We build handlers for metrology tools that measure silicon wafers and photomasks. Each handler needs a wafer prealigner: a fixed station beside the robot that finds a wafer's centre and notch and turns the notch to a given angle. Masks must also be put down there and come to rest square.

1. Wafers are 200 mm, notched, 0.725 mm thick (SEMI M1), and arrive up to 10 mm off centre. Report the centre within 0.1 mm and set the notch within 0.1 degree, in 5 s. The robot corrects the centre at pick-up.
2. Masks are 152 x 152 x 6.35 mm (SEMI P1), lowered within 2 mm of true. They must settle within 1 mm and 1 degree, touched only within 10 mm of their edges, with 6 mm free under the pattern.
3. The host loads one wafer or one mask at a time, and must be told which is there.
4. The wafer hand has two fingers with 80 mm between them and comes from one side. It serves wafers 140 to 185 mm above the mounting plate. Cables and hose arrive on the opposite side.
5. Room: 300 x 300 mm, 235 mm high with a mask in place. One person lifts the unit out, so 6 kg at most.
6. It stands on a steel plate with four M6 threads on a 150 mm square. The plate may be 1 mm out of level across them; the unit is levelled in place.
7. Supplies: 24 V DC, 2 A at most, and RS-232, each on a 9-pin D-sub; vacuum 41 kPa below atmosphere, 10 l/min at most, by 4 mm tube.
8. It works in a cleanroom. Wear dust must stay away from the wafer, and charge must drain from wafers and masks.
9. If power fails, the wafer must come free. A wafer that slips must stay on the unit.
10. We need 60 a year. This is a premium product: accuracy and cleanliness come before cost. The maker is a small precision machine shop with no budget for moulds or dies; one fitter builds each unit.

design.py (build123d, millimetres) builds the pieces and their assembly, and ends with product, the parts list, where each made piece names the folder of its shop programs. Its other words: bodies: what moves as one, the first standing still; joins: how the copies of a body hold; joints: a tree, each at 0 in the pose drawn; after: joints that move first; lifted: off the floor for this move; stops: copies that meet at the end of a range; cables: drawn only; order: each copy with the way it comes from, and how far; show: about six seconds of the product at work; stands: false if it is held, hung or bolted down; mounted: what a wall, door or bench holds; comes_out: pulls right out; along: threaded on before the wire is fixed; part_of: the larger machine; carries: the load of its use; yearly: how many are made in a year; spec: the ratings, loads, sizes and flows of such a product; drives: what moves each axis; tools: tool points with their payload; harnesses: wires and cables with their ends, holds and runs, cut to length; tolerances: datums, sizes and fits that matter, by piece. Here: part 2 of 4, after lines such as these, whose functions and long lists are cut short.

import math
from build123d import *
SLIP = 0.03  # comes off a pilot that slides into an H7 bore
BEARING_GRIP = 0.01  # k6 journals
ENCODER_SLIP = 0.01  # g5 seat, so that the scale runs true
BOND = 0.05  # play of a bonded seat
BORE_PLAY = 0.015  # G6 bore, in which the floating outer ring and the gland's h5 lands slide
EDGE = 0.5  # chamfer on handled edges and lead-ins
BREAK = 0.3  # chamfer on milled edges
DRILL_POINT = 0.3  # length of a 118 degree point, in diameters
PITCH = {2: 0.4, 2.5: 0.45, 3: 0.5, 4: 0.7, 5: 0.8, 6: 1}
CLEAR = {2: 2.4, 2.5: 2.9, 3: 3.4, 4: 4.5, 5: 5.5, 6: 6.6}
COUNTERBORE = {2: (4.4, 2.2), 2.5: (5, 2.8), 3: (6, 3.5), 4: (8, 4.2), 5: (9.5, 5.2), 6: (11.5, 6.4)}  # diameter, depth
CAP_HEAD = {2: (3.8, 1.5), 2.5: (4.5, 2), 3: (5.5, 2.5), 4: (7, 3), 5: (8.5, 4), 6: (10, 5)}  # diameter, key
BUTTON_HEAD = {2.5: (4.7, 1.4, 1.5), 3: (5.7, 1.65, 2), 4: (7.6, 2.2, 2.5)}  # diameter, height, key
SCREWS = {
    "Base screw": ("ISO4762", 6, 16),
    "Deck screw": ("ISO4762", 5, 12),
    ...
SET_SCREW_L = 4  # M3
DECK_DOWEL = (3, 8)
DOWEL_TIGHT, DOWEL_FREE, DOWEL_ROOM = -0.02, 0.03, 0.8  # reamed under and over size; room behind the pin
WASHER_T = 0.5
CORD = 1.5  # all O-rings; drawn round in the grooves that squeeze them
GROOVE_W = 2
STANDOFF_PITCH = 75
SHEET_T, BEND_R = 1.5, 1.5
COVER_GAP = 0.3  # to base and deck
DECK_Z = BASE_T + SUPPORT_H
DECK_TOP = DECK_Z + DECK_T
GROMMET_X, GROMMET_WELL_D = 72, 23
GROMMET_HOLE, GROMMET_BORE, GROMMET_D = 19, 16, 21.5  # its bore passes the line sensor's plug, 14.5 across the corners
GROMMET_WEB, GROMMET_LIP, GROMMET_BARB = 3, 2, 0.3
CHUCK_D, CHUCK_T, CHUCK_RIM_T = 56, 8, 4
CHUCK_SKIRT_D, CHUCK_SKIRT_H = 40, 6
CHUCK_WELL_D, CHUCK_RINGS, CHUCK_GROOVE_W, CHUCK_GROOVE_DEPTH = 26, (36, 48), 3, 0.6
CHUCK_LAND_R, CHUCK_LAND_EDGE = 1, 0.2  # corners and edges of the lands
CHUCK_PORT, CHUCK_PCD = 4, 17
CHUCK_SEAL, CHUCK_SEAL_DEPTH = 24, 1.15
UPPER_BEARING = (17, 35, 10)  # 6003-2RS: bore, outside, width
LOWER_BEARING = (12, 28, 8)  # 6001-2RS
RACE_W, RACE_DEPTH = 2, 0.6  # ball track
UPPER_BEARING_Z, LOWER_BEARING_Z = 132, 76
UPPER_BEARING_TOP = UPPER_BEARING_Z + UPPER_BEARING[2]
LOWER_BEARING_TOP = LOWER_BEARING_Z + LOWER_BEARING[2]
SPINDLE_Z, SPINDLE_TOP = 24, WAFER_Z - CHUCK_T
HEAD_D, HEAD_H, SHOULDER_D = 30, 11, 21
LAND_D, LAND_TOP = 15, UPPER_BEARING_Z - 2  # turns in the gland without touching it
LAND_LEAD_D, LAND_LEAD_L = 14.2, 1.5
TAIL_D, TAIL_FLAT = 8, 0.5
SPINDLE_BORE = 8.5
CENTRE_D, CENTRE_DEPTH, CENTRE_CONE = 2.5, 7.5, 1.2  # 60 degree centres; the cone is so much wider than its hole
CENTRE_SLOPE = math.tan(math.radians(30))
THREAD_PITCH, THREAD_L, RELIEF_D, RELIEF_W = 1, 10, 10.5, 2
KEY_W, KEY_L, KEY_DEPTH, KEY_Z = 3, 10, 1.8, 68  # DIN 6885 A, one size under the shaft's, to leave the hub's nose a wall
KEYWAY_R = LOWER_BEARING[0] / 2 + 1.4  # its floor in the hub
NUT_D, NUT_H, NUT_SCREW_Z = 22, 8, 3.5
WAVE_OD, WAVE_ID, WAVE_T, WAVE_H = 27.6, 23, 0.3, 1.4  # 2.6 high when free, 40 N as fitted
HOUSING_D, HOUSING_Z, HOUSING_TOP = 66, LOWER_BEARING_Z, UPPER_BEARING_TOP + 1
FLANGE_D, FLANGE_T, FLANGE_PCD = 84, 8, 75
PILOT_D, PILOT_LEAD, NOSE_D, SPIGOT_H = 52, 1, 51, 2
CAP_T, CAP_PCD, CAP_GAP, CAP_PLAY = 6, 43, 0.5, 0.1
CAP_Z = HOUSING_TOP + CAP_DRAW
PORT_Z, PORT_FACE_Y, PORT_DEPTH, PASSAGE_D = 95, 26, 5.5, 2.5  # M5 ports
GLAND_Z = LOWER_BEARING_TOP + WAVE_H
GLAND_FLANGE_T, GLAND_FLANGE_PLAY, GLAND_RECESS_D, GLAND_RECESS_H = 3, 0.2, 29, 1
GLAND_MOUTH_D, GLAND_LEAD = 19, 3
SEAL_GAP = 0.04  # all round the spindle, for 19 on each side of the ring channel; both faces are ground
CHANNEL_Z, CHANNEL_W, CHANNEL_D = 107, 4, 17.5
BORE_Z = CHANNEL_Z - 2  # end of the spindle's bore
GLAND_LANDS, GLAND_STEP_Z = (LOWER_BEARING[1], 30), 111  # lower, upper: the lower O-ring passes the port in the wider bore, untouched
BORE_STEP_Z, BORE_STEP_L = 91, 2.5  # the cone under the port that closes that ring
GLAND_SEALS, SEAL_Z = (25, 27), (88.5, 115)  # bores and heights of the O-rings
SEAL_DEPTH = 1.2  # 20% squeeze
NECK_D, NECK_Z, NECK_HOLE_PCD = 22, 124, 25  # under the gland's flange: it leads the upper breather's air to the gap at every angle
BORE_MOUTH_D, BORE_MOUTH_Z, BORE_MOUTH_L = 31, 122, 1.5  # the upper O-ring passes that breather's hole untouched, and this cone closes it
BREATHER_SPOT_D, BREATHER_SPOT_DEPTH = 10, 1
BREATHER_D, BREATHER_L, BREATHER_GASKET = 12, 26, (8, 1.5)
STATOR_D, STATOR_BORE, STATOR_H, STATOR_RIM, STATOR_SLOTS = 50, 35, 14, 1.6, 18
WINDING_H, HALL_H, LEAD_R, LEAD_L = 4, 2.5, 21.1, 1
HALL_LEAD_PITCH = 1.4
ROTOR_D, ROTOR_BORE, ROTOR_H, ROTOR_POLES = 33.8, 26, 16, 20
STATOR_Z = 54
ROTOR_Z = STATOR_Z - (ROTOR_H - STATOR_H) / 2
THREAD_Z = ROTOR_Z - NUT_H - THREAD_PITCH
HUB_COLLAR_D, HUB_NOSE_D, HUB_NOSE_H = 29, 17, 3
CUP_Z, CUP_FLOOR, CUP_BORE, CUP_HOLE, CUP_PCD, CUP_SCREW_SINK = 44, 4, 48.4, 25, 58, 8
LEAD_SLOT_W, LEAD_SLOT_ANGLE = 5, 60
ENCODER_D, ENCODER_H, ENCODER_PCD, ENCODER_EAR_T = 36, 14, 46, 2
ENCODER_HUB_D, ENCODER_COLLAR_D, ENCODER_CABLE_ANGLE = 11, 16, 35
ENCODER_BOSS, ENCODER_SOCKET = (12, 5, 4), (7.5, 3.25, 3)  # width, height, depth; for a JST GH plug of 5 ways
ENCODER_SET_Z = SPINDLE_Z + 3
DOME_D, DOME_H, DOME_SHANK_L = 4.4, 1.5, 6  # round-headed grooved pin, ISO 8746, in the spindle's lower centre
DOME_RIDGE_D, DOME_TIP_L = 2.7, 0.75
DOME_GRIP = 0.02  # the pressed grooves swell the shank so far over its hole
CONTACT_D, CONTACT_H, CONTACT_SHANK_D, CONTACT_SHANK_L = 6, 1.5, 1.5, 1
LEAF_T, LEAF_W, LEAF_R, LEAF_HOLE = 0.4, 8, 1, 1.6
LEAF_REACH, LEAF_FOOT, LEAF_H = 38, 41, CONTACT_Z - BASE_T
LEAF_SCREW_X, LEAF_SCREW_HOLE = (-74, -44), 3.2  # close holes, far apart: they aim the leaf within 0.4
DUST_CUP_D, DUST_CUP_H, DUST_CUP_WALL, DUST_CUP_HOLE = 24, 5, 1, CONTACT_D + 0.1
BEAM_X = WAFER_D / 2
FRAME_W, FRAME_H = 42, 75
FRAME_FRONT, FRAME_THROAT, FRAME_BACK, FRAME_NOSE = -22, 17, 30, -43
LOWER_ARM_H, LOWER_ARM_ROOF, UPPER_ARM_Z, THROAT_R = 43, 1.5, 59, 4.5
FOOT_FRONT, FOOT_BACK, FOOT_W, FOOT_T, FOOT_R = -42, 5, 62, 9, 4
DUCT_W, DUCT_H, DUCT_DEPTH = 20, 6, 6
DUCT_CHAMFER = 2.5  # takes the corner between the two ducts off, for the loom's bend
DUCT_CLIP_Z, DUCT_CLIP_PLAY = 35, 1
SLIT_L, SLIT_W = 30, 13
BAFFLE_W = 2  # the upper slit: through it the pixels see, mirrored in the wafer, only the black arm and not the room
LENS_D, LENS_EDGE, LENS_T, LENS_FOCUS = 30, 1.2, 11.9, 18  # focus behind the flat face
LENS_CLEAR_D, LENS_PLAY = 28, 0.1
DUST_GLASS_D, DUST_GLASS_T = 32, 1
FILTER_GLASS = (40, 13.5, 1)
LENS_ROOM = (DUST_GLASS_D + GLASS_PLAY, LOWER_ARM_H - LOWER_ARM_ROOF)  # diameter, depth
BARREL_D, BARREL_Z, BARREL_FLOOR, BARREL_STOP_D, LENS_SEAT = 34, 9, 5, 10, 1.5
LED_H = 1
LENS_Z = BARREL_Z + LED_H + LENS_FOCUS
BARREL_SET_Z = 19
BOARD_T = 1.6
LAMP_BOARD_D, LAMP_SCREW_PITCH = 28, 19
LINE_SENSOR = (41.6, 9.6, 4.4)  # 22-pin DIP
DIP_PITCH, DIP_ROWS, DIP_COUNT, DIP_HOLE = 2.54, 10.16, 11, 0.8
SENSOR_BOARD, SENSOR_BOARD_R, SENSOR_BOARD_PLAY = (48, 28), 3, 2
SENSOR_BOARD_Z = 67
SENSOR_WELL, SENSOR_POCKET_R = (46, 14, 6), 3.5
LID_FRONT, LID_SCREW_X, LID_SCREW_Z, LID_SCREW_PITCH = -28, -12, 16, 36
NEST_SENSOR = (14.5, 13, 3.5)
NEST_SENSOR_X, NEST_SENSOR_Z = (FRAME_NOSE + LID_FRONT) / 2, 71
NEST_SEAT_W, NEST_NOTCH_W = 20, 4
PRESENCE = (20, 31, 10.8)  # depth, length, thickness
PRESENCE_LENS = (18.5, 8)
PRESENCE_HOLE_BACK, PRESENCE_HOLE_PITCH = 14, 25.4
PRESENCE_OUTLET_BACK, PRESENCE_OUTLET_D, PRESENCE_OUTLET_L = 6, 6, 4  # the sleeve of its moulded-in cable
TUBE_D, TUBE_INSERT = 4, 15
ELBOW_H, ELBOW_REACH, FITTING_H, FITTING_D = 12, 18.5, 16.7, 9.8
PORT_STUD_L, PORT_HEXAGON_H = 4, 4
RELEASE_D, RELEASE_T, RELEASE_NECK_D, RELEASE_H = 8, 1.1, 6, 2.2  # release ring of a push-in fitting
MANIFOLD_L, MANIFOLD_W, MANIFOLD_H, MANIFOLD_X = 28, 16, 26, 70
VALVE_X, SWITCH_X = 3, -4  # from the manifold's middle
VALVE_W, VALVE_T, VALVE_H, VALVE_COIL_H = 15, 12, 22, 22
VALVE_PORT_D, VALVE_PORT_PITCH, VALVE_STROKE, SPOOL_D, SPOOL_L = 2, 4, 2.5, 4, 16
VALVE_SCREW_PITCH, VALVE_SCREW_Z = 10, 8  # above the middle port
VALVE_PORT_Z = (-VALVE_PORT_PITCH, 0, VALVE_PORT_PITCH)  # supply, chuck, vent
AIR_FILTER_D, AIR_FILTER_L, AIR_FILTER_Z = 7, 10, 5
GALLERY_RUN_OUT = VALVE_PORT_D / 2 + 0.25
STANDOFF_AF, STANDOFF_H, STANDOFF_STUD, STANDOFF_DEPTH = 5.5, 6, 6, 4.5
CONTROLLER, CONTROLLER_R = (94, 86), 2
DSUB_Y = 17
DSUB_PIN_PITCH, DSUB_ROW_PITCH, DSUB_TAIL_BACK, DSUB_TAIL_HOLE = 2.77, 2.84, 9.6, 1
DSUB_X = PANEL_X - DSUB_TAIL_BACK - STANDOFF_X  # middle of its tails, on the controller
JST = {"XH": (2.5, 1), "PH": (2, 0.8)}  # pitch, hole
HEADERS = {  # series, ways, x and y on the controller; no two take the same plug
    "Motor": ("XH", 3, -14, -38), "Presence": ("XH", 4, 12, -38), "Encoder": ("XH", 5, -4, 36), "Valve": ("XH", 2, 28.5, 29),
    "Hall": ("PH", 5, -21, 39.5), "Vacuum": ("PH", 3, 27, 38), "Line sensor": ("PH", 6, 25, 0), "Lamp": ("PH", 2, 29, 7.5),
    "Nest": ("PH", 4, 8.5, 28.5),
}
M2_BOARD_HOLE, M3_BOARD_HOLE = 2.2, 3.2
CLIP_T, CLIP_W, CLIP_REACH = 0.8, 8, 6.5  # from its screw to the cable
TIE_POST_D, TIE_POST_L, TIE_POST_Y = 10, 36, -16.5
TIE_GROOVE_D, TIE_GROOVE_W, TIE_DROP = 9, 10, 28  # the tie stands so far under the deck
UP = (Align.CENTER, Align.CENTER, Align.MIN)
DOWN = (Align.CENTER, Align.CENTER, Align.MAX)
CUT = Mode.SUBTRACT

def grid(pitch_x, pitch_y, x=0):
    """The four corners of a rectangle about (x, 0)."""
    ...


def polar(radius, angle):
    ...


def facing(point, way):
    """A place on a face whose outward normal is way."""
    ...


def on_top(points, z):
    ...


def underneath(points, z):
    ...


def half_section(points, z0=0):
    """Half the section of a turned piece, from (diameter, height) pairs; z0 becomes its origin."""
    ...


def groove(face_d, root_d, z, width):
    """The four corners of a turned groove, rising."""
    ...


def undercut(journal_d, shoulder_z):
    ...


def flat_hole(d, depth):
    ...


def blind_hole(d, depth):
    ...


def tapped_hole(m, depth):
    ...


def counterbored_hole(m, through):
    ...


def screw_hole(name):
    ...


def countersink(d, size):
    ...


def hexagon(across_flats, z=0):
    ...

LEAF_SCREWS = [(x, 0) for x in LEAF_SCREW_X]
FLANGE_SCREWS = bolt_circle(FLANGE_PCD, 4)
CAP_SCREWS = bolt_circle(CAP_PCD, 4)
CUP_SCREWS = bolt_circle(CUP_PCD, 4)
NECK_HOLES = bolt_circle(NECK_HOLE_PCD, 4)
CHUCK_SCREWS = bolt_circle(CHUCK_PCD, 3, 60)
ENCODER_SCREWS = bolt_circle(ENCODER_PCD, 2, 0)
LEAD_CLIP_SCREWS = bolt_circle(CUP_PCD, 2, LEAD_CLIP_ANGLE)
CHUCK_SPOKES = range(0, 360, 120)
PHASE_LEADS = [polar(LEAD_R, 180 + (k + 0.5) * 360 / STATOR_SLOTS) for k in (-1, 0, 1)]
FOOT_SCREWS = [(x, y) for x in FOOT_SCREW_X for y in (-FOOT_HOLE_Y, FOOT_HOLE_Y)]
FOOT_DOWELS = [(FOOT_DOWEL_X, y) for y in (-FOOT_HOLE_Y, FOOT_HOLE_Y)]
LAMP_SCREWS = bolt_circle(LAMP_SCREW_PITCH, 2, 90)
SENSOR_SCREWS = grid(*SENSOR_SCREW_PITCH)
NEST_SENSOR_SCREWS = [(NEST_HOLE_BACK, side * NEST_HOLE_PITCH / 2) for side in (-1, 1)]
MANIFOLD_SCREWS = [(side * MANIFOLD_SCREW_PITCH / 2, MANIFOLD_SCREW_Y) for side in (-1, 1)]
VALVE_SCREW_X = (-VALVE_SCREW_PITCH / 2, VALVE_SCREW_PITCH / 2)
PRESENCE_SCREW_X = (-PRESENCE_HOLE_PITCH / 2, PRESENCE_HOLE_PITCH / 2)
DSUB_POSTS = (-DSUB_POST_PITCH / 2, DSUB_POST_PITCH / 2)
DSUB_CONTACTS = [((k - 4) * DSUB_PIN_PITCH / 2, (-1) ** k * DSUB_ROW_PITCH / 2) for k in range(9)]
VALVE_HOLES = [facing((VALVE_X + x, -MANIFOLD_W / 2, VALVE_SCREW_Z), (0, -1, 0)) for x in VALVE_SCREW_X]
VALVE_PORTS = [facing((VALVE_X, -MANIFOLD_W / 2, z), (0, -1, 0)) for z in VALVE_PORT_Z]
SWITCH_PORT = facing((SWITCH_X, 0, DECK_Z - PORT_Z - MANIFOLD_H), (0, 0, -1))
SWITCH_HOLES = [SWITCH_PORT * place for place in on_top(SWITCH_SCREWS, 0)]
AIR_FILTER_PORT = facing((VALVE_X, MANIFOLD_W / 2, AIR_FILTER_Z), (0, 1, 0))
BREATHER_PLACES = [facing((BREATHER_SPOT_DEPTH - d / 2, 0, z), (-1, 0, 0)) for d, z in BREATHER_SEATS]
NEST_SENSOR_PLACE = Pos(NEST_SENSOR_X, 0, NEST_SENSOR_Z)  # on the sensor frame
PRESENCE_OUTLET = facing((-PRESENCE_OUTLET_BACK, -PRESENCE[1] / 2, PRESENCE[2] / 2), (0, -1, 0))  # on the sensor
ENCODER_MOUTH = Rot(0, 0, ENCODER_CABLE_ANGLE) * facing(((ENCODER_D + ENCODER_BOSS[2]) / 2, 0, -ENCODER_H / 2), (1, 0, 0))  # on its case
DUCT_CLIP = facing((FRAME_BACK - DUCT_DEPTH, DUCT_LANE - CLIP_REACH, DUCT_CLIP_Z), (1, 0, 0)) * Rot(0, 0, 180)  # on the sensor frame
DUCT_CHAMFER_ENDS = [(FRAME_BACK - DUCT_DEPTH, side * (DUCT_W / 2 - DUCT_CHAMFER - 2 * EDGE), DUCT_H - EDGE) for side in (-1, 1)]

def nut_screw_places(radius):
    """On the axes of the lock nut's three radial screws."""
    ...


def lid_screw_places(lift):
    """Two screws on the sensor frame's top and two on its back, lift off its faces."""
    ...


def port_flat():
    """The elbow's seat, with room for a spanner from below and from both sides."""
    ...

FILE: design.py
def make_spindle_housing():
    """The seats of both bearings and the gland are bored from the top in one chucking."""
    pilot, spigot, flange_z = PILOT_D - SLIP, STATOR_D - SLIP, DECK_Z - FLANGE_T
    seat_z, foot_z = UPPER_BEARING_Z - GLAND_FLANGE_T, HOUSING_Z - SPIGOT_H
    upper, (lower, middle) = UPPER_BEARING[1], (land + BORE_PLAY for land in GLAND_LANDS)
    section = half_section([
        (lower + 2 * EDGE, foot_z), (spigot - 2 * EDGE, foot_z), (spigot, foot_z + EDGE), (spigot, HOUSING_Z),
        (HOUSING_D, HOUSING_Z), (HOUSING_D, flange_z), (FLANGE_D, flange_z), (FLANGE_D, DECK_Z),
        (pilot, DECK_Z), (pilot, DECK_TOP), (NOSE_D, DECK_TOP + PILOT_LEAD), (NOSE_D, HOUSING_TOP),
        (upper + 2 * EDGE, HOUSING_TOP), (upper, HOUSING_TOP - EDGE), (upper, seat_z),
        (BORE_MOUTH_D, seat_z), (BORE_MOUTH_D, BORE_MOUTH_Z + BORE_MOUTH_L), (middle, BORE_MOUTH_Z),
        (middle, BORE_STEP_Z + BORE_STEP_L), (lower, BORE_STEP_Z), (lower, foot_z + EDGE)], HOUSING_Z)
    with BuildPart() as housing:
        revolve(section, Axis.Z)
        extrude(port_flat(), FLANGE_D / 2, dir=(0, 1, 0), mode=CUT)
        with Locations(facing((0, PORT_FACE_Y, PORT_Z - HOUSING_Z), (0, 1, 0))):
            tapped_hole(5, PORT_DEPTH)
            flat_hole(PASSAGE_D, PORT_FACE_Y)
        for place in BREATHER_PLACES:
            with Locations(Pos(0, 0, -HOUSING_Z) * place):
                Cylinder(BREATHER_SPOT_D / 2, 2 * BREATHER_SPOT_DEPTH, align=UP, mode=CUT)
                tapped_hole(5, PORT_DEPTH)
                flat_hole(PASSAGE_D, -place.position.X)
        with Locations(on_top(FLANGE_SCREWS, DECK_Z - HOUSING_Z)):
            flat_hole(4, FLANGE_T)
        with Locations(on_top(CAP_SCREWS, HOUSING_TOP - HOUSING_Z)):
            screw_hole("Bearing cap screw")
        with Locations(underneath(CUP_SCREWS, 0)):
            screw_hole("Motor screw")
    return housing.part


def make_seal_gland():
    """The spacer between the outer rings, and a gap seal that doesn't rub. Its ring channel joins the housing's port to the spindle at every angle."""
    (lower, upper), bore, flange = GLAND_LANDS, LAND_D + 2 * SEAL_GAP, UPPER_BEARING[1] - GLAND_FLANGE_PLAY
    top, flange_z, mouth_z = UPPER_BEARING_Z, UPPER_BEARING_Z - GLAND_FLANGE_T, UPPER_BEARING_Z - GLAND_RECESS_H
    seats = [groove(land, land - 2 * SEAL_DEPTH, z, GROOVE_W) for land, z in zip(GLAND_LANDS, SEAL_Z)]
    section = half_section([
        (bore + 2 * BREAK, GLAND_Z), (lower - EDGE, GLAND_Z), (lower, GLAND_Z + EDGE), *seats[0], *undercut(lower, GLAND_STEP_Z),
        (upper - EDGE, GLAND_STEP_Z), (upper, GLAND_STEP_Z + EDGE), *seats[1], (upper, NECK_Z), (NECK_D, NECK_Z), (NECK_D, flange_z), (flange, flange_z), (flange, top),
        (GLAND_RECESS_D, top), (GLAND_RECESS_D, mouth_z), (GLAND_MOUTH_D, mouth_z), (bore, mouth_z - GLAND_LEAD),
        *reversed(groove(bore, CHANNEL_D, CHANNEL_Z, CHANNEL_W)), (bore, GLAND_Z + BREAK)], GLAND_Z)
    with BuildPart() as gland:
        revolve(section, Axis.Z)
        with Locations(facing((0, upper / 2, CHANNEL_Z - GLAND_Z), (0, 1, 0))):
            flat_hole(PASSAGE_D, upper)
        with Locations(on_top(NECK_HOLES, mouth_z - GLAND_Z)):
            flat_hole(PASSAGE_D, GLAND_FLANGE_T)
    return gland.part


def make_bearing_cap():
    """Clamps the upper outer ring and closes on the spindle's head with a narrow gap."""
    bore, spigot, nose = HEAD_D + 2 * CAP_GAP, UPPER_BEARING[1] - CAP_PLAY, UPPER_BEARING_TOP - CAP_Z
    section = half_section([(bore, nose), (spigot, nose), (spigot, 0), (NOSE_D, 0), (NOSE_D, CAP_T - EDGE), (NOSE_D - 2 * EDGE, CAP_T), (bore, CAP_T)])
    with BuildPart() as cap:
        revolve(section, Axis.Z)
        with Locations(on_top(CAP_SCREWS, CAP_T)):
            counterbored_hole(2.5, CAP_T)
    return cap.part


def make_spindle():
    thread, head, tail = LOWER_BEARING[0], HEAD_D - SLIP, TAIL_D - ENCODER_SLIP
    upper, lower, hub = UPPER_BEARING[0] + BEARING_GRIP, thread + BEARING_GRIP, thread - SLIP
    relief_z, head_z, cone = THREAD_Z + THREAD_L, SPINDLE_TOP - HEAD_H, CENTRE_CONE / 2 / CENTRE_SLOPE
    section = half_section([
        (0, SPINDLE_Z + CENTRE_DEPTH + DRILL_POINT * CENTRE_D), (CENTRE_D, SPINDLE_Z + CENTRE_DEPTH), (CENTRE_D, SPINDLE_Z + cone),
        (CENTRE_D + CENTRE_CONE, SPINDLE_Z), (TAIL_D - 2 * EDGE, SPINDLE_Z), (tail, SPINDLE_Z + EDGE), (tail, THREAD_Z),
        (RELIEF_D, THREAD_Z), (thread, THREAD_Z + (thread - RELIEF_D) / 2), (thread, relief_z), (RELIEF_D, relief_z), (RELIEF_D, relief_z + RELIEF_W),
        (hub, relief_z + RELIEF_W), (hub, LOWER_BEARING_Z), (lower, LOWER_BEARING_Z), *undercut(lower, LOWER_BEARING_TOP),
        (LAND_LEAD_D, LOWER_BEARING_TOP), (LAND_D, LOWER_BEARING_TOP + LAND_LEAD_L),  # leads into the gland
        (LAND_D, LAND_TOP), (upper, UPPER_BEARING_Z), *undercut(upper, UPPER_BEARING_TOP),
        (SHOULDER_D, UPPER_BEARING_TOP), (SHOULDER_D, head_z), (head, head_z),
        (head, SPINDLE_TOP - EDGE), (head - 2 * EDGE, SPINDLE_TOP),
        (SPINDLE_BORE + CENTRE_CONE, SPINDLE_TOP), (SPINDLE_BORE, SPINDLE_TOP - cone),
        (SPINDLE_BORE, BORE_Z), (0, BORE_Z - DRILL_POINT * SPINDLE_BORE)], SPINDLE_Z)
    with BuildPart() as spindle:
        revolve(section, Axis.Z)
        with Locations(on_top(CHUCK_SCREWS, SPINDLE_TOP - SPINDLE_Z)):
            screw_hole("Chuck screw")
        with Locations(facing((0, LAND_D / 2, CHANNEL_Z - SPINDLE_Z), (0, 1, 0))):
            flat_hole(PASSAGE_D, LAND_D)
        with BuildSketch(Plane(facing((0, thread / 2, KEY_Z - SPINDLE_Z), (0, 1, 0)))):
            SlotOverall(KEY_L, KEY_W, rotation=90)
        extrude(amount=-KEY_DEPTH, mode=CUT)
        with Locations((0, TAIL_D / 2 - TAIL_FLAT, 0)):  # flat for the encoder's set screw
            Box(TAIL_D, TAIL_D, 2 * (ENCODER_SET_Z - SPINDLE_Z), align=(Align.CENTER, Align.MIN, Align.MIN), mode=CUT)
    return spindle.part


def make_rotor_hub():
    """Carries the magnet ring, and passes the lock nut's thrust to the lower inner ring."""
    bore, seat, top = LOWER_BEARING[0], ROTOR_BORE - BOND, LOWER_BEARING_Z - ROTOR_Z
    section = half_section([
        (bore, 0), (seat - 2 * EDGE, 0), (seat, EDGE), (seat, ROTOR_H), (HUB_COLLAR_D, ROTOR_H), (HUB_COLLAR_D, top - HUB_NOSE_H),
        (HUB_NOSE_D, top - HUB_NOSE_H), (HUB_NOSE_D, top), (bore + EDGE, top), (bore, top - EDGE)])
    with BuildPart() as hub:
        revolve(section, Axis.Z)
        Box(KEYWAY_R, KEY_W, top, align=(Align.MIN, Align.CENTER, Align.MIN), mode=CUT)
    return hub.part


def lead_slots():
    """Ways out of the motor housing for the phase and Hall leads."""
    with BuildSketch() as slots:
        for middle in (90, 270):
            with BuildLine(mode=Mode.PRIVATE):
                arc = CenterArc((0, 0), LEAD_R, middle - LEAD_SLOT_ANGLE / 2, LEAD_SLOT_ANGLE)
            SlotArc(arc, LEAD_SLOT_W)
    return slots.sketch


def make_motor_housing():
    top, seat_z = HOUSING_Z - CUP_Z, STATOR_Z - CUP_Z
    section = half_section([
        (CUP_HOLE, 0), (HOUSING_D - 2 * EDGE, 0), (HOUSING_D, EDGE), (HOUSING_D, top), (STATOR_D + 2 * EDGE, top), (STATOR_D + BOND, top - EDGE),
        (STATOR_D + BOND, seat_z), (CUP_BORE, seat_z), (CUP_BORE, CUP_FLOOR), (CUP_HOLE, CUP_FLOOR)])
    with BuildPart() as cup:
        revolve(section, Axis.Z)
        with Locations(underneath(CUP_SCREWS, 0)):
            flat_hole(CLEAR[3], top)
            flat_hole(COUNTERBORE[3][0], CUP_SCREW_SINK)
        with Locations(underneath(ENCODER_SCREWS, 0)):
            flat_hole(2.5, CUP_FLOOR)
        with Locations(underneath(LEAD_CLIP_SCREWS, 0)):
            screw_hole("Clip screw")
        extrude(lead_slots(), CUP_FLOOR, dir=(0, 0, 1), mode=CUT)
        chamfer(cup.edges(Select.LAST).group_by(Axis.Z)[0], EDGE)
    return cup.part


def chuck_grooves():
    """A well, two rings and three spokes. Six lands stand in them, and the sealing land round them."""
    with BuildSketch(Plane.XY.offset(CHUCK_T)) as grooves:
        for ring in reversed(CHUCK_RINGS):
            Circle((ring + CHUCK_GROOVE_W) / 2)
            Circle((ring - CHUCK_GROOVE_W) / 2, mode=CUT)
        Circle(CHUCK_WELL_D / 2)
        for angle in CHUCK_SPOKES:
            Rectangle(CHUCK_RINGS[-1] / 2, CHUCK_GROOVE_W, rotation=angle, align=(Align.MIN, Align.CENTER))
        fillet([corner for land in grooves.face().inner_wires() for corner in land.vertices()], CHUCK_LAND_R)
    return grooves.sketch


def make_chuck():
    """A cup on the spindle's head. Its lands, finished last, carry the wafer's back; the grooves spread the vacuum."""
    seal = CHUCK_SEAL + CORD
    section = half_section([
        (CHUCK_PORT, 0), (seal - GROOVE_W, 0), (seal - GROOVE_W, CHUCK_SEAL_DEPTH), (seal + GROOVE_W, CHUCK_SEAL_DEPTH), (seal + GROOVE_W, 0),
        (HEAD_D, 0), (HEAD_D, EDGE - CHUCK_SKIRT_H), (HEAD_D + 2 * EDGE, -CHUCK_SKIRT_H), (CHUCK_SKIRT_D, -CHUCK_SKIRT_H),
        (CHUCK_D, CHUCK_T - CHUCK_RIM_T), (CHUCK_D, CHUCK_T - EDGE), (CHUCK_D - 2 * EDGE, CHUCK_T), (CHUCK_PORT, CHUCK_T)])
    with BuildPart() as chuck:
        revolve(section, Axis.Z)
        extrude(chuck_grooves(), CHUCK_GROOVE_DEPTH, dir=(0, 0, -1), mode=CUT)
        chamfer(chuck.edges(Select.LAST).group_by(Axis.Z)[-1], CHUCK_LAND_EDGE)
        with Locations(on_top(CHUCK_SCREWS, CHUCK_T)):
            counterbored_hole(3, CHUCK_T)
    return chuck.part


def make_earthing_spring():
    """Presses its contact against the dome on the spindle's end, so that a wafer's charge leaks to the base past the greased bearings."""
    heel, riser, tip, under = -LEAF_REACH - LEAF_FOOT, -LEAF_REACH, LEAF_W / 2, LEAF_H - LEAF_T
    with BuildPart() as spring:
        with BuildSketch(Plane.XZ):
            with BuildLine():
                upper = FilletPolyline((heel, LEAF_T), (riser, LEAF_T), (riser, LEAF_H), (tip, LEAF_H), radius=(LEAF_R, LEAF_R + LEAF_T))
                lower = FilletPolyline((heel, 0), (riser + LEAF_T, 0), (riser + LEAF_T, under), (tip, under), radius=(LEAF_R + LEAF_T, LEAF_R))
                for end in (0, 1):
                    Line(upper @ end, lower @ end)
            make_face()
        extrude(amount=LEAF_W, both=True)
        with BuildSketch(Plane(((heel + tip) / 2, 0, 0))):
            SlotOverall(tip - heel, LEAF_W)
        extrude(amount=LEAF_H, mode=Mode.INTERSECT)
        with Locations(LEAF_SCREWS):
            Hole(LEAF_SCREW_HOLE / 2)
        Hole(LEAF_HOLE / 2)
    return spring.part


def make_dust_cup():
    """Stands round the contact and laps the encoder's collar: the wear dust stays in it, off the controller and out of the air."""
    bore = DUST_CUP_D - 2 * DUST_CUP_WALL
    section = half_section([
        (DUST_CUP_HOLE, 0), (DUST_CUP_D, 0), (DUST_CUP_D, DUST_CUP_H), (bore + 2 * EDGE, DUST_CUP_H), (bore, DUST_CUP_H - EDGE),
        (bore, DUST_CUP_WALL), (DUST_CUP_HOLE, DUST_CUP_WALL)])
    with BuildPart() as cup:
        revolve(section, Axis.Z)
    return cup.part


# ---------------------------------------------------------------- edge sensor

def frame_foot():
    with BuildSketch(Plane(((FOOT_FRONT + FOOT_BACK) / 2, 0, 0))) as foot:
        RectangleRounded(FOOT_BACK - FOOT_FRONT, FOOT_W, FOOT_R)
    return foot.sketch


def frame_duct():
    """The cables' way under the lower arm, from the back to the grommet."""
    front = GROMMET_X - BEAM_X
    with BuildSketch(Plane(((front + FRAME_BACK) / 2, 0, 0))) as duct:
        SlotCenterToCenter(FRAME_BACK - front, DUCT_W)
    return duct.sketch


def clip_seat():
    """A bay beside the duct, which keeps the clip from turning."""
    with BuildSketch(Plane(DUCT_CLIP)) as seat:
        with Locations((-CLIP_REACH / 2, 0)):
            SlotCenterToCenter(CLIP_REACH, CLIP_W + DUCT_CLIP_PLAY)
    return seat.sketch


def board_pocket():
    with BuildSketch(Plane.XY.offset(SENSOR_BOARD_Z)) as pocket:
        RectangleRounded(*(side + SENSOR_BOARD_PLAY for side in SENSOR_BOARD), SENSOR_POCKET_R)
    return pocket.sketch


def nest_sensor_seat():
    """Open to the front of the nose."""
    with BuildSketch(Plane((FRAME_NOSE, 0, NEST_SENSOR_Z))) as seat:
        RectangleRounded(2 * (LID_FRONT - FRAME_NOSE), NEST_SEAT_W, SENSOR_POCKET_R)
    return seat.sketch


def make_sensor_frame():
    """A U round the wafer's edge: lamp and lens in the lower arm, the line sensor in the upper, whose long nose shades the wafer."""
    with BuildPart() as frame:
        with BuildSketch(Plane.XZ) as side:
            Polygon((FOOT_FRONT, 0), (FRAME_BACK, 0), (FRAME_BACK, FRAME_H), (FRAME_NOSE, FRAME_H), (FRAME_NOSE, UPPER_ARM_Z),
                    (FRAME_THROAT, UPPER_ARM_Z), (FRAME_THROAT, LOWER_ARM_H), (FRAME_FRONT, LOWER_ARM_H),
                    (FRAME_FRONT, FOOT_T), (FOOT_FRONT, FOOT_T), align=None)
            fillet(side.vertices().filter_by_position(Axis.X, FRAME_FRONT, FRAME_FRONT).sort_by(Axis.Y)[0], THROAT_R)
            fillet(side.vertices().filter_by_position(Axis.X, FRAME_THROAT, FRAME_THROAT), THROAT_R)
            fillet(side.vertices().group_by(Axis.X)[-1].sort_by(Axis.Y)[-1], BEND_R + EDGE)
        extrude(amount=FRAME_W / 2, both=True)
        extrude(frame_foot(), FOOT_T)
        with Locations(underneath([(0, 0)], 0)):
            flat_hole(BARREL_D, LENS_Z + LENS_SEAT)
            flat_hole(*LENS_ROOM)
            countersink(BARREL_D, EDGE)
        with BuildSketch():
            SlotOverall(SLIT_L, SLIT_W)
        extrude(amount=LOWER_ARM_H + THROAT_R, mode=CUT)
        with BuildSketch():
            SlotOverall(SLIT_L, BAFFLE_W)
        extrude(amount=FRAME_H, mode=CUT)
        extrude(board_pocket(), FRAME_H, mode=CUT)
        extrude(nest_sensor_seat(), FRAME_H, mode=CUT)
        with Locations((0, 0, NEST_SENSOR_Z)):  # the nest sensor's cable goes in under the cover
            Box(-FRAME_NOSE, NEST_NOTCH_W, FRAME_H, align=(Align.MAX, Align.CENTER, Align.MIN), mode=CUT)
        with BuildSketch(Plane.XY.offset(SENSOR_BOARD_Z)):
            RectangleRounded(*SENSOR_WELL[:2], SENSOR_POCKET_R)
        extrude(amount=-SENSOR_WELL[2], mode=CUT)
        extrude(frame_duct(), DUCT_H, mode=CUT)
        with Locations((FRAME_BACK, 0, 0)):  # the duct goes on up the back
            Box(2 * DUCT_DEPTH, DUCT_W, FRAME_H, align=UP, mode=CUT)
        with Locations([facing(end, (1, 0, 0)) for end in DUCT_CHAMFER_ENDS]):  # the chamfer runs out in a cone at each wall
            countersink(0, DUCT_CHAMFER + EDGE)
        x, reach, z = DUCT_CHAMFER_ENDS[1]
        with BuildSketch(Plane.XZ), Locations((x, z)):
            RegularPolygon(DUCT_CHAMFER + EDGE, 4)
        extrude(amount=reach, both=True, mode=CUT)
        extrude(clip_seat(), DUCT_DEPTH, mode=CUT)
        with Locations(DUCT_CLIP):
            screw_hole("Clip screw")
        with Locations(on_top(FOOT_SCREWS, FOOT_T)):
            flat_hole(CLEAR[4], FOOT_T)
        with Locations(on_top(FOOT_DOWELS, FOOT_T)):
            flat_hole(DECK_DOWEL[0] + DOWEL_FREE, FOOT_T)
        with Locations(on_top(SENSOR_SCREWS, SENSOR_BOARD_Z)):
            screw_hole("Optics board screw")
        with Locations(NEST_SENSOR_PLACE), Locations(NEST_SENSOR_SCREWS):
            screw_hole("Nest sensor screw")
        with Locations(lid_screw_places(0)):
            screw_hole("Sensor cover screw")
        with Locations(facing((0, -FRAME_W / 2, BARREL_SET_Z), (0, -1, 0))):
            flat_hole(3, FRAME_W / 2)
    return frame.part


def make_lens_barrel():
    """Holds the lamp at the focus of the lens."""
    outer, top, seat = BARREL_D - SLIP, LENS_Z + LENS_SEAT, LENS_D + LENS_PLAY
    section = half_section([
        (BARREL_STOP_D, BARREL_Z), (outer, BARREL_Z), (outer, top - EDGE), (outer - 2 * EDGE, top), (seat, top), (seat, LENS_Z),
        (LENS_CLEAR_D, LENS_Z), (LENS_CLEAR_D, BARREL_Z + BARREL_FLOOR), (BARREL_STOP_D, BARREL_Z + BARREL_FLOOR)], BARREL_Z)
    with BuildPart() as barrel:
        revolve(section, Axis.Z)
        with Locations(underneath(LAMP_SCREWS, 0)):
            flat_hole(2, BARREL_FLOOR)
    return barrel.part


def make_sensor_cover():
    """Closes the sensor frame's top and back."""
    with BuildPart() as cover:
        with BuildSketch(Plane.XZ):
            for out, mode in ((SHEET_T, Mode.ADD), (0, CUT)):
                with BuildSketch(mode=mode) as outline:
                    with Locations((LID_FRONT, COVER_GAP)):
                        Rectangle(FRAME_BACK - LID_FRONT + out, FRAME_H - COVER_GAP + out, align=Align.MIN)
                    fillet(outline.vertices().group_by(Axis.X)[-1].sort_by(Axis.Y)[-1], BEND_R + out)
        extrude(amount=FRAME_W / 2, both=True)
        with Locations(lid_screw_places(SHEET_T)):
            flat_hole(CLEAR[2.5], SHEET_T)
    return cover.part


def make_lamp_board():
    with BuildPart() as board:
        Cylinder(LAMP_BOARD_D / 2, BOARD_T, align=UP)
        with Locations(LAMP_SCREWS):
            Hole(M2_BOARD_HOLE / 2)
    return board.part


def make_sensor_board():
    with BuildPart() as board:
        with BuildSketch():
            RectangleRounded(*SENSOR_BOARD, SENSOR_BOARD_R)
            with Locations(SENSOR_SCREWS):
                Circle(M2_BOARD_HOLE / 2, mode=CUT)
            with GridLocations(DIP_PITCH, DIP_ROWS, DIP_COUNT, 2):
                Circle(DIP_HOLE / 2, mode=CUT)
        extrude(amount=BOARD_T)
    return board.part

# ---------------------------------------------------------------- vacuum and control

def gallery_depth(end):
    """From that end of the manifold to just past the valve's ports."""
    return MANIFOLD_L / 2 - end * VALVE_X + GALLERY_RUN_OUT


def make_manifold():
    """Its origin is on the outlet gallery. Inlet at +x, outlet at -x, the valve on -y, the vent's filter on +y, the switch underneath."""
    top = DECK_Z - PORT_Z
    with BuildPart() as manifold:
        with Locations((0, 0, top)):
            Box(MANIFOLD_L, MANIFOLD_W, MANIFOLD_H, align=DOWN)
            with Locations(MANIFOLD_SCREWS):
                screw_hole("Manifold screw")
        for end, z in ((1, -VALVE_PORT_PITCH), (-1, 0)):
            with Locations(facing((end * MANIFOLD_L / 2, 0, z), (end, 0, 0))):
                tapped_hole(5, PORT_DEPTH)
                blind_hole(PASSAGE_D, gallery_depth(end))
        with Locations(VALVE_PORTS):
            flat_hole(VALVE_PORT_D, MANIFOLD_W / 2)
        with Locations(AIR_FILTER_PORT):
            tapped_hole(5, PORT_DEPTH)
        with Locations(SWITCH_PORT):
            blind_hole(PASSAGE_D, MANIFOLD_H - top)
        with Locations(SWITCH_HOLES):
            screw_hole("Switch screw")
        with Locations(VALVE_HOLES):
            screw_hole("Valve screw")
    return manifold.part


def make_tie_post():
    """Hangs from the deck beside the grommet. A cable tie in its groove holds the edge sensor's loom."""
    section = half_section([(0, 0), (TIE_POST_D - 2 * BREAK, 0), (TIE_POST_D, BREAK), *groove(TIE_POST_D, TIE_GROOVE_D, TIE_DROP, TIE_GROOVE_W),
                            (TIE_POST_D, TIE_POST_L - EDGE), (TIE_POST_D - 2 * EDGE, TIE_POST_L), (0, TIE_POST_L)])
    with BuildPart() as post:
        revolve(section, Axis.Z)
        with Locations(underneath([(0, 0)], 0)):
            screw_hole("Tie post screw")
    return post.part


def make_controller_board():
    """Its origin is the middle of the four standoffs."""
    with BuildPart() as board:
        with BuildSketch():
            RectangleRounded(*CONTROLLER, CONTROLLER_R)
            with Locations(grid(STANDOFF_PITCH, STANDOFF_PITCH)):
                Circle(M3_BOARD_HOLE / 2, mode=CUT)
            for series, ways, x, y in HEADERS.values():
                pitch, hole = JST[series]
                with Locations((x, y)), GridLocations(pitch, 0, ways, 1):
                    Circle(hole / 2, mode=CUT)
            with Locations((DSUB_X, -DSUB_Y), (DSUB_X, DSUB_Y)):
                with Locations([(-row, across) for across, row in DSUB_CONTACTS]):
                    Circle(DSUB_TAIL_HOLE / 2, mode=CUT)
                with Locations([(0, y) for y in DSUB_POSTS]):
                    Circle(M3_BOARD_HOLE / 2, mode=CUT)
        extrude(amount=BOARD_T)
    return board.part


# ---------------------------------------------------------------- bought parts

def make_screw(name):
    standard, m, length = SCREWS[name]
    with BuildPart() as screw:
        Cylinder(m / 2, length, align=DOWN)
        chamfer(screw.edges().sort_by(Axis.Z)[0], 0.6 * PITCH[m])
        if standard == "ISO4762":
            (head, key), height = CAP_HEAD[m], m
            Cylinder(head / 2, height, align=UP)
            chamfer(screw.edges().sort_by(Axis.Z)[-1], m / 10)
        else:
            head, height, key = BUTTON_HEAD[m]
            with BuildSketch(Plane.XZ):
                with BuildLine():
                    rim = Polyline((0.22 * head, height), (0, height), (0, 0), (head / 2, 0), (head / 2, 0.15 * height))
                    RadiusArc(rim @ 0, rim @ 1, 0.55 * head)
                make_face()
            revolve(axis=Axis.Z)
        extrude(hexagon(key, height), -0.55 * height, mode=CUT)
    return screw.part


def make_set_screw():
    with BuildPart() as screw:
        Cylinder(3 / 2, SET_SCREW_L, align=DOWN)
        chamfer(screw.edges().sort_by(Axis.Z)[0], 0.35)
        extrude(hexagon(1.5), -1.5, mode=CUT)
    return screw.part


def make_dowel(d, length):
    with BuildPart() as dowel:
        Cylinder(d / 2, length, align=UP)
        chamfer(dowel.edges().filter_by(GeomType.CIRCLE), d / 10)
    return dowel.part


def make_washer():
    with BuildPart() as washer:
        Cylinder(7 / 2, WASHER_T, align=UP)
        Hole(3.2 / 2)
    return washer.part


def make_standoff():
    neck = 1.5 * PITCH[3]
    with BuildPart() as standoff:
        Cylinder(0.59 * STANDOFF_AF, STANDOFF_H, align=UP)
        chamfer(standoff.edges().filter_by(GeomType.CIRCLE), 0.08 * STANDOFF_AF)
        with BuildSketch():
            RegularPolygon(STANDOFF_AF / 2, 6, major_radius=False, rotation=30)
        extrude(amount=STANDOFF_H, mode=Mode.INTERSECT)
        with Locations((0, 0, STANDOFF_H)):
            flat_hole(3, STANDOFF_DEPTH)
        Cylinder(3 / 2 - 0.65 * PITCH[3], neck, align=DOWN)
        with Locations((0, 0, -neck)):
            Cylinder(3 / 2, STANDOFF_STUD - neck, align=DOWN)
        chamfer(standoff.edges().sort_by(Axis.Z)[0], 0.6 * PITCH[3])
    return standoff.part


def make_grommet():
    """A snap bush: the barbs of its four fingers catch under the deck's web."""
    neck, barb, tip = GROMMET_HOLE - 0.1, GROMMET_HOLE + 2 * GROMMET_BARB, -GROMMET_WEB - GROMMET_LIP
    section = half_section([
        (GROMMET_BORE, GROMMET_LIP), (GROMMET_D, GROMMET_LIP), (GROMMET_D, 0), (neck, 0), (neck, -GROMMET_WEB),
        (barb, -GROMMET_WEB), (neck - 2 * GROMMET_BARB, tip), (GROMMET_BORE, tip)])
    with BuildPart() as grommet:
        revolve(section, Axis.Z)
        fillet(grommet.edges().filter_by(GeomType.CIRCLE).group_by(Axis.Z)[-1], 1)
        with PolarLocations(GROMMET_HOLE / 2, 4, 45):
            Box(4, 1, -tip, align=DOWN, mode=CUT)
    return grommet.part


def clip_eye(bore):
    return facing((-CLIP_REACH, 0, CLIP_T + bore / 2), (0, 1, 0))


def make_cable_clip(bore):
    with BuildPart() as clip:
        with BuildSketch():
            Circle(CLIP_W / 2)
            Rectangle(CLIP_REACH, CLIP_W, align=(Align.MAX, Align.CENTER))
            Circle(CLEAR[3] / 2, mode=CUT)
        extrude(amount=2 * CLIP_T)
        with Locations(clip_eye(bore)):
            Cylinder(CLIP_T + bore / 2, CLIP_W)
            Cylinder(bore / 2, CLIP_W, mode=CUT)
    return clip.part


def make_o_ring(bore):
    with BuildPart() as ring:
        Torus((bore + CORD) / 2, CORD / 2)
    return ring.part


def make_inner_ring(bore, outside, width):
    land = bore + 0.32 * (outside - bore)
    section = half_section([(bore, 0), (land, 0), *groove(land, land - 2 * RACE_DEPTH, width / 2, RACE_W), (land, width), (bore, width)])
    with BuildPart() as ring:
        revolve(section, Axis.Z)
        chamfer(ring.edges().filter_by(GeomType.CIRCLE).group_by(SortBy.RADIUS)[0], 0.3)
    return ring.part


def make_outer_ring(bore, outside, width):
    """With the seals and the row of balls, which runs in the inner ring's race."""
    land = bore + 0.32 * (outside - bore) + 0.1
    section = half_section([(outside, 0), (land, 0), *groove(land, land - 2 * RACE_DEPTH, width / 2, RACE_W - 0.02), (land, width), (outside, width)])
    with BuildPart() as ring:
        revolve(section, Axis.Z)
        chamfer(ring.edges().filter_by(GeomType.CIRCLE).group_by(SortBy.RADIUS)[-1], 0.3)
    return ring.part


def make_wave_washer():
    rise = (WAVE_H - WAVE_T) / 2
    rims = [Edge.make_spline([(*polar(d / 2, a), rise + rise * math.cos(math.radians(3 * a))) for a in range(0, 360, 10)], periodic=True)
            for d in (WAVE_ID, WAVE_OD)]
    with BuildPart() as washer:
        extrude(Face.make_surface_from_curves(*rims), WAVE_T, dir=(0, 0, 1))
    return washer.part


def make_lock_nut():
    with BuildPart() as nut:
        Cylinder(NUT_D / 2, NUT_H, align=UP)
        chamfer(nut.edges().sort_by(Axis.Z)[0], 2.5)
        Hole(LOWER_BEARING[0] / 2)
        with PolarLocations(NUT_D / 2, 3, 60):
            Box(4, 3, NUT_H, align=UP, mode=CUT)
        with Locations(nut_screw_places(NUT_D / 2)):
            flat_hole(3, NUT_D / 2)
    return nut.part


def make_key():
    with BuildPart() as key:
        with BuildSketch():
            SlotOverall(KEY_L, KEY_W)
        extrude(amount=KEY_W)
        chamfer(key.edges().filter_by(Plane.XY), 0.2)
    return key.part


def make_motor_stack():
    with BuildPart() as stack:
        Cylinder(STATOR_D / 2, STATOR_H, align=UP)
        Hole(STATOR_BORE / 2)
        with PolarLocations(STATOR_BORE / 2, STATOR_SLOTS):
            Box(2.4, 1.2, STATOR_H, align=UP, mode=CUT)
    return stack.part


def make_motor_windings():
    with BuildPart() as windings:
        with Locations((0, 0, -WINDING_H), (0, 0, STATOR_H)):
            Cylinder(STATOR_D / 2 - STATOR_RIM, WINDING_H, align=UP)
            Cylinder(STATOR_BORE / 2 + 1.3, WINDING_H, align=UP, mode=CUT)
        ends = windings.edges().filter_by(GeomType.CIRCLE).group_by(Axis.Z)
        chamfer(ends[0] + ends[-1], 1.2)
        with Locations((0, 0, -WINDING_H), (0, 0, STATOR_H + WINDING_H)), PolarLocations(LEAD_R, STATOR_SLOTS):
            Box(7, 0.8, 1.5 * WINDING_H, mode=CUT)
    return windings.part


def make_motor_leads():
    """The roots of the three phase leads at -x, and the Hall board with those of its five at +x, on the end winding at +z."""
    top = STATOR_H + WINDING_H
    hall = 240 / ROTOR_POLES  # 120 electrical degrees
    with BuildPart() as leads:
        with Locations(on_top(PHASE_LEADS, top)):
            Cylinder(1.4 / 2, LEAD_L, align=UP)
        with BuildSketch(Plane.XY.offset(top)):
            Circle(LEAD_R + 2)
            Circle(STATOR_BORE / 2 + 0.4, mode=CUT)
            Rectangle(STATOR_D, STATOR_D, align=(Align.MAX, Align.CENTER), mode=CUT)
        extrude(amount=1.2)
        with Locations((0, 0, STATOR_H + 0.2)), PolarLocations(STATOR_BORE / 2 + 0.65, 3, -hall, 3 * hall):
            Box(1, 2.8, WINDING_H + 0.8, align=UP)
        with Locations((LEAD_R, 0, top)), GridLocations(0, HALL_LEAD_PITCH, 1, 5):
            Box(1.2, 1.2, HALL_H, align=UP)
    return leads.part


def make_motor_rotor():
    with BuildPart() as rotor:
        with Locations((0, 0, STATOR_H / 2)):
            Cylinder(ROTOR_D / 2, ROTOR_H)
            Hole(ROTOR_BORE / 2)
            with PolarLocations(ROTOR_D / 2, ROTOR_POLES):
                Box(4.3, 0.5, ROTOR_H, mode=CUT)
    return rotor.part


def make_encoder_case():
    """Hangs from its mounting face, z = 0."""
    with BuildPart() as case:
        Cylinder(ENCODER_D / 2, ENCODER_H, align=DOWN)
        chamfer(case.edges().sort_by(Axis.Z)[0], 1)
        with BuildSketch():
            SlotCenterToCenter(ENCODER_PCD, 8)
        extrude(amount=-ENCODER_EAR_T)
        with Locations(ENCODER_MOUTH):
            Box(*ENCODER_BOSS, align=DOWN)
            Box(*ENCODER_SOCKET, align=DOWN, mode=CUT)
        Hole(ENCODER_HUB_D / 2 + 0.2)
        with Locations(ENCODER_SCREWS):
            Hole(CLEAR[2.5] / 2)
    return case.part


def make_encoder_hub():
    """Carries the glass scale inside the case; its collar stands out underneath."""
    with BuildPart() as hub:
        Cylinder(ENCODER_COLLAR_D / 2, CUP_Z - ENCODER_H - SPINDLE_Z - 0.4, align=UP)
        Cylinder(ENCODER_HUB_D / 2, CUP_Z - SPINDLE_Z - 1, align=UP)
        Hole(TAIL_D / 2)
        with Locations(facing((0, ENCODER_COLLAR_D / 2, ENCODER_SET_Z - SPINDLE_Z), (0, 1, 0))):
            flat_hole(3, ENCODER_COLLAR_D / 2)
    return hub.part


def make_earthing_contact():
    with BuildPart() as contact:
        Cylinder(CONTACT_D / 2, CONTACT_H, align=UP)
        Cylinder(CONTACT_SHANK_D / 2, CONTACT_SHANK_L, align=DOWN)
    return contact.part


def make_earthing_pin():
    """A ridge stands on both sides of each of its three grooves, and bites into the drilled hole."""
    ridge, nick = 0.07 * CENTRE_D, 0.2 * CENTRE_D
    with BuildPart() as pin:
        with BuildSketch():
            Circle((CENTRE_D + DOME_GRIP) / 2)
            for side in (-17, 17):
                with PolarLocations(DOME_RIDGE_D / 2 - ridge, 3, side):
                    Circle(ridge)
            with PolarLocations(CENTRE_D / 2, 3):
                Rectangle(nick, nick, rotation=45, mode=CUT)
        extrude(amount=DOME_TIP_L - DOME_SHANK_L)
        with Locations((0, 0, -DOME_SHANK_L)):
            Cone(0.38 * CENTRE_D, 0.49 * CENTRE_D, DOME_TIP_L, align=UP)
        with BuildSketch(Plane.XZ):
            with BuildLine():
                TangentArc((0, DOME_H), (DOME_D / 2, 0), tangent=(1, 0))
                Polyline((DOME_D / 2, 0), (0, 0), (0, DOME_H))
            make_face()
        revolve(axis=Axis.Z)
    return pin.part


def make_lens():
    with BuildPart() as lens:
        with BuildSketch(Plane.XZ):
            with BuildLine():
                rim = Polyline((0, LENS_T), (0, 0), (LENS_D / 2, 0), (LENS_D / 2, LENS_EDGE))
                Bezier(rim @ 0, (0.3 * LENS_D, LENS_T), rim @ 1)
            make_face()
        revolve(axis=Axis.Z)
    return lens.part


def make_dust_glass():
    """Closes the lower slit: no dust falls on the lens, and none rises from the body to the wafer."""
    with BuildPart() as glass:
        Cylinder(DUST_GLASS_D / 2, DUST_GLASS_T, align=DOWN)
    return glass.part


def make_filter_glass():
    """Closes the upper slit: it passes the lamp's red and a tenth of white light, and nothing falls from the board onto the wafer."""
    with BuildPart() as glass:
        Box(*FILTER_GLASS, align=UP)
    return glass.part


def make_led():
    with BuildPart() as led:
        Box(3.2, 1.6, LED_H / 2, align=UP)
        Box(2, 1.6, LED_H, align=UP)
    return led.part


def make_line_sensor():
    """Hangs under its board, z = 0, with its window down."""
    with BuildPart() as sensor:
        Box(*LINE_SENSOR, align=DOWN)
        with Locations((0, 0, -LINE_SENSOR[2])):
            Box(SLIT_L + 4, 7, 0.2, align=UP, mode=CUT)
        with GridLocations(DIP_PITCH, DIP_ROWS, DIP_COUNT, 2):
            Box(1.2, 0.8, 2, align=DOWN)
            Box(0.5, 0.25, BOARD_T + 1, align=UP)
    return sensor.part


def make_presence_sensor():
    """Lies on its side and looks along +x from x = 0. It is pre-wired: its cable leaves at -y."""
    depth, length, thickness = PRESENCE
    with BuildPart() as sensor:
        Box(depth, length, thickness, align=(Align.MAX, Align.CENTER, Align.MIN))
        fillet(sensor.edges().filter_by(Axis.Z), 0.8)
        with Locations((0, 0, thickness / 2)):
            Box(2, PRESENCE_LENS[0] + 0.1, PRESENCE_LENS[1] + 0.1, mode=CUT)
        with Locations([(-PRESENCE_HOLE_BACK, y) for y in PRESENCE_SCREW_X]):
            Hole(3.2 / 2)
        with Locations(PRESENCE_OUTLET):
            Cylinder(PRESENCE_OUTLET_D / 2, PRESENCE_OUTLET_L, align=UP)
    return sensor.part


def make_presence_lens():
    with BuildPart() as lens:
        with Locations((-0.55, 0, PRESENCE[2] / 2)):
            Box(0.9, *PRESENCE_LENS)
    return lens.part


def make_nest_sensor():
    """Lies flat and looks up; its beams cross at the mask's underside, and its cable leaves at +x."""
    length, width, thickness = NEST_SENSOR
    with BuildPart() as sensor:
        Box(length, width, thickness, align=UP)
        fillet(sensor.edges().filter_by(Axis.Z), 0.8)
        with Locations((-length / 4, 0, thickness)):
            Box(4, 9, 0.2, align=DOWN, mode=CUT)
        with Locations(NEST_SENSOR_SCREWS):
            Hole(M2_BOARD_HOLE / 2)
    return sensor.part


def port_stud(across_flats):
    extrude(hexagon(across_flats), PORT_HEXAGON_H)
    Cylinder(5 / 2, PORT_STUD_L, align=DOWN)


def push_in_mouth():
    Cylinder(RELEASE_NECK_D / 2, RELEASE_H, align=DOWN)
    Cylinder(RELEASE_D / 2, RELEASE_T, align=DOWN)
    flat_hole(TUBE_D, TUBE_INSERT)


def make_straight_fitting():
    with BuildPart() as fitting:
        Cylinder(FITTING_D / 2, FITTING_H - RELEASE_H, align=UP)
        chamfer(fitting.edges().sort_by(Axis.Z)[-1], 0.6)
        port_stud(10)
        with Locations((0, 0, FITTING_H)):
            push_in_mouth()
        Hole(PASSAGE_D / 2)
    return fitting.part


def make_elbow_fitting():
    with BuildPart() as elbow:
        port_stud(8)
        with Locations((0, 0, PORT_HEXAGON_H)):
            Cylinder(10.5 / 2, ELBOW_H + 1.5, align=UP)
        with Locations(facing((ELBOW_REACH, 0, ELBOW_H), (1, 0, 0))):
            with Locations((0, 0, -RELEASE_H)):
                Cylinder(FITTING_D / 2, ELBOW_REACH - RELEASE_H, align=DOWN)
            push_in_mouth()
            flat_hole(PASSAGE_D, ELBOW_REACH)
        with Locations(underneath([(0, 0)], -PORT_STUD_L)):
            flat_hole(PASSAGE_D + 0.1, PORT_STUD_L + ELBOW_H + TUBE_D / 2)
    return elbow.part


def make_vent_filter():
    """The air that releases the wafer comes in through its porous cup."""
    with BuildPart() as cup:
        Cylinder(AIR_FILTER_D / 2, AIR_FILTER_L, align=UP)
        fillet(cup.edges().sort_by(Axis.Z)[-1], 1)
        port_stud(8)
        with Locations(underneath([(0, 0)], -PORT_STUD_L)):
            flat_hole(PASSAGE_D, PORT_STUD_L + AIR_FILTER_L - (AIR_FILTER_D - PASSAGE_D) / 2)
    return cup.part


def make_breather():
    """The gap seal draws its air through this capsule, and none through the bearing."""
    gasket_d, gasket_t = BREATHER_GASKET
    with BuildPart() as breather:
        with Locations((0, 0, gasket_t)):
            Cylinder(BREATHER_D / 2, BREATHER_L - gasket_t, align=UP)
        chamfer(breather.edges().filter_by(GeomType.CIRCLE), EDGE)
        Cylinder(gasket_d / 2, gasket_t, align=UP)
        Cylinder(5 / 2, PORT_STUD_L, align=DOWN)
        extrude(hexagon(8, BREATHER_L), PORT_HEXAGON_H)
        Hole(PASSAGE_D / 2)
    return breather.part


def make_tube():
    length = MANIFOLD_X - MANIFOLD_L / 2 - FITTING_H - ELBOW_REACH + 2 * TUBE_INSERT
    with BuildPart() as tube:
        Cylinder(TUBE_D / 2, length, align=UP)
        Hole(PASSAGE_D / 2)
    return tube.part


def make_valve_body():
    """Its gasket face is y = 0 and its origin the chuck port; the supply port lies below it and the vent above."""
    with BuildPart() as body:
        with Locations((0, -VALVE_T / 2, 0)):
            Box(VALVE_W, VALVE_T, VALVE_H)
        with BuildSketch(Plane((0, -VALVE_T / 2, -VALVE_H / 2))):
            RectangleRounded(VALVE_W, VALVE_T, 3)
        extrude(amount=-VALVE_COIL_H)
        with Locations((0, -VALVE_T / 2, 0)):
            Cylinder(SPOOL_D / 2, SPOOL_L + VALVE_STROKE, mode=CUT)
        with Locations([facing((0, 0, z), (0, 1, 0)) for z in VALVE_PORT_Z]):
            flat_hole(VALVE_PORT_D, VALVE_T / 2)
        with Locations([facing((x, 0, VALVE_SCREW_Z), (0, 1, 0)) for x in VALVE_SCREW_X]):
            flat_hole(CLEAR[2.5], VALVE_T)
    return body.part
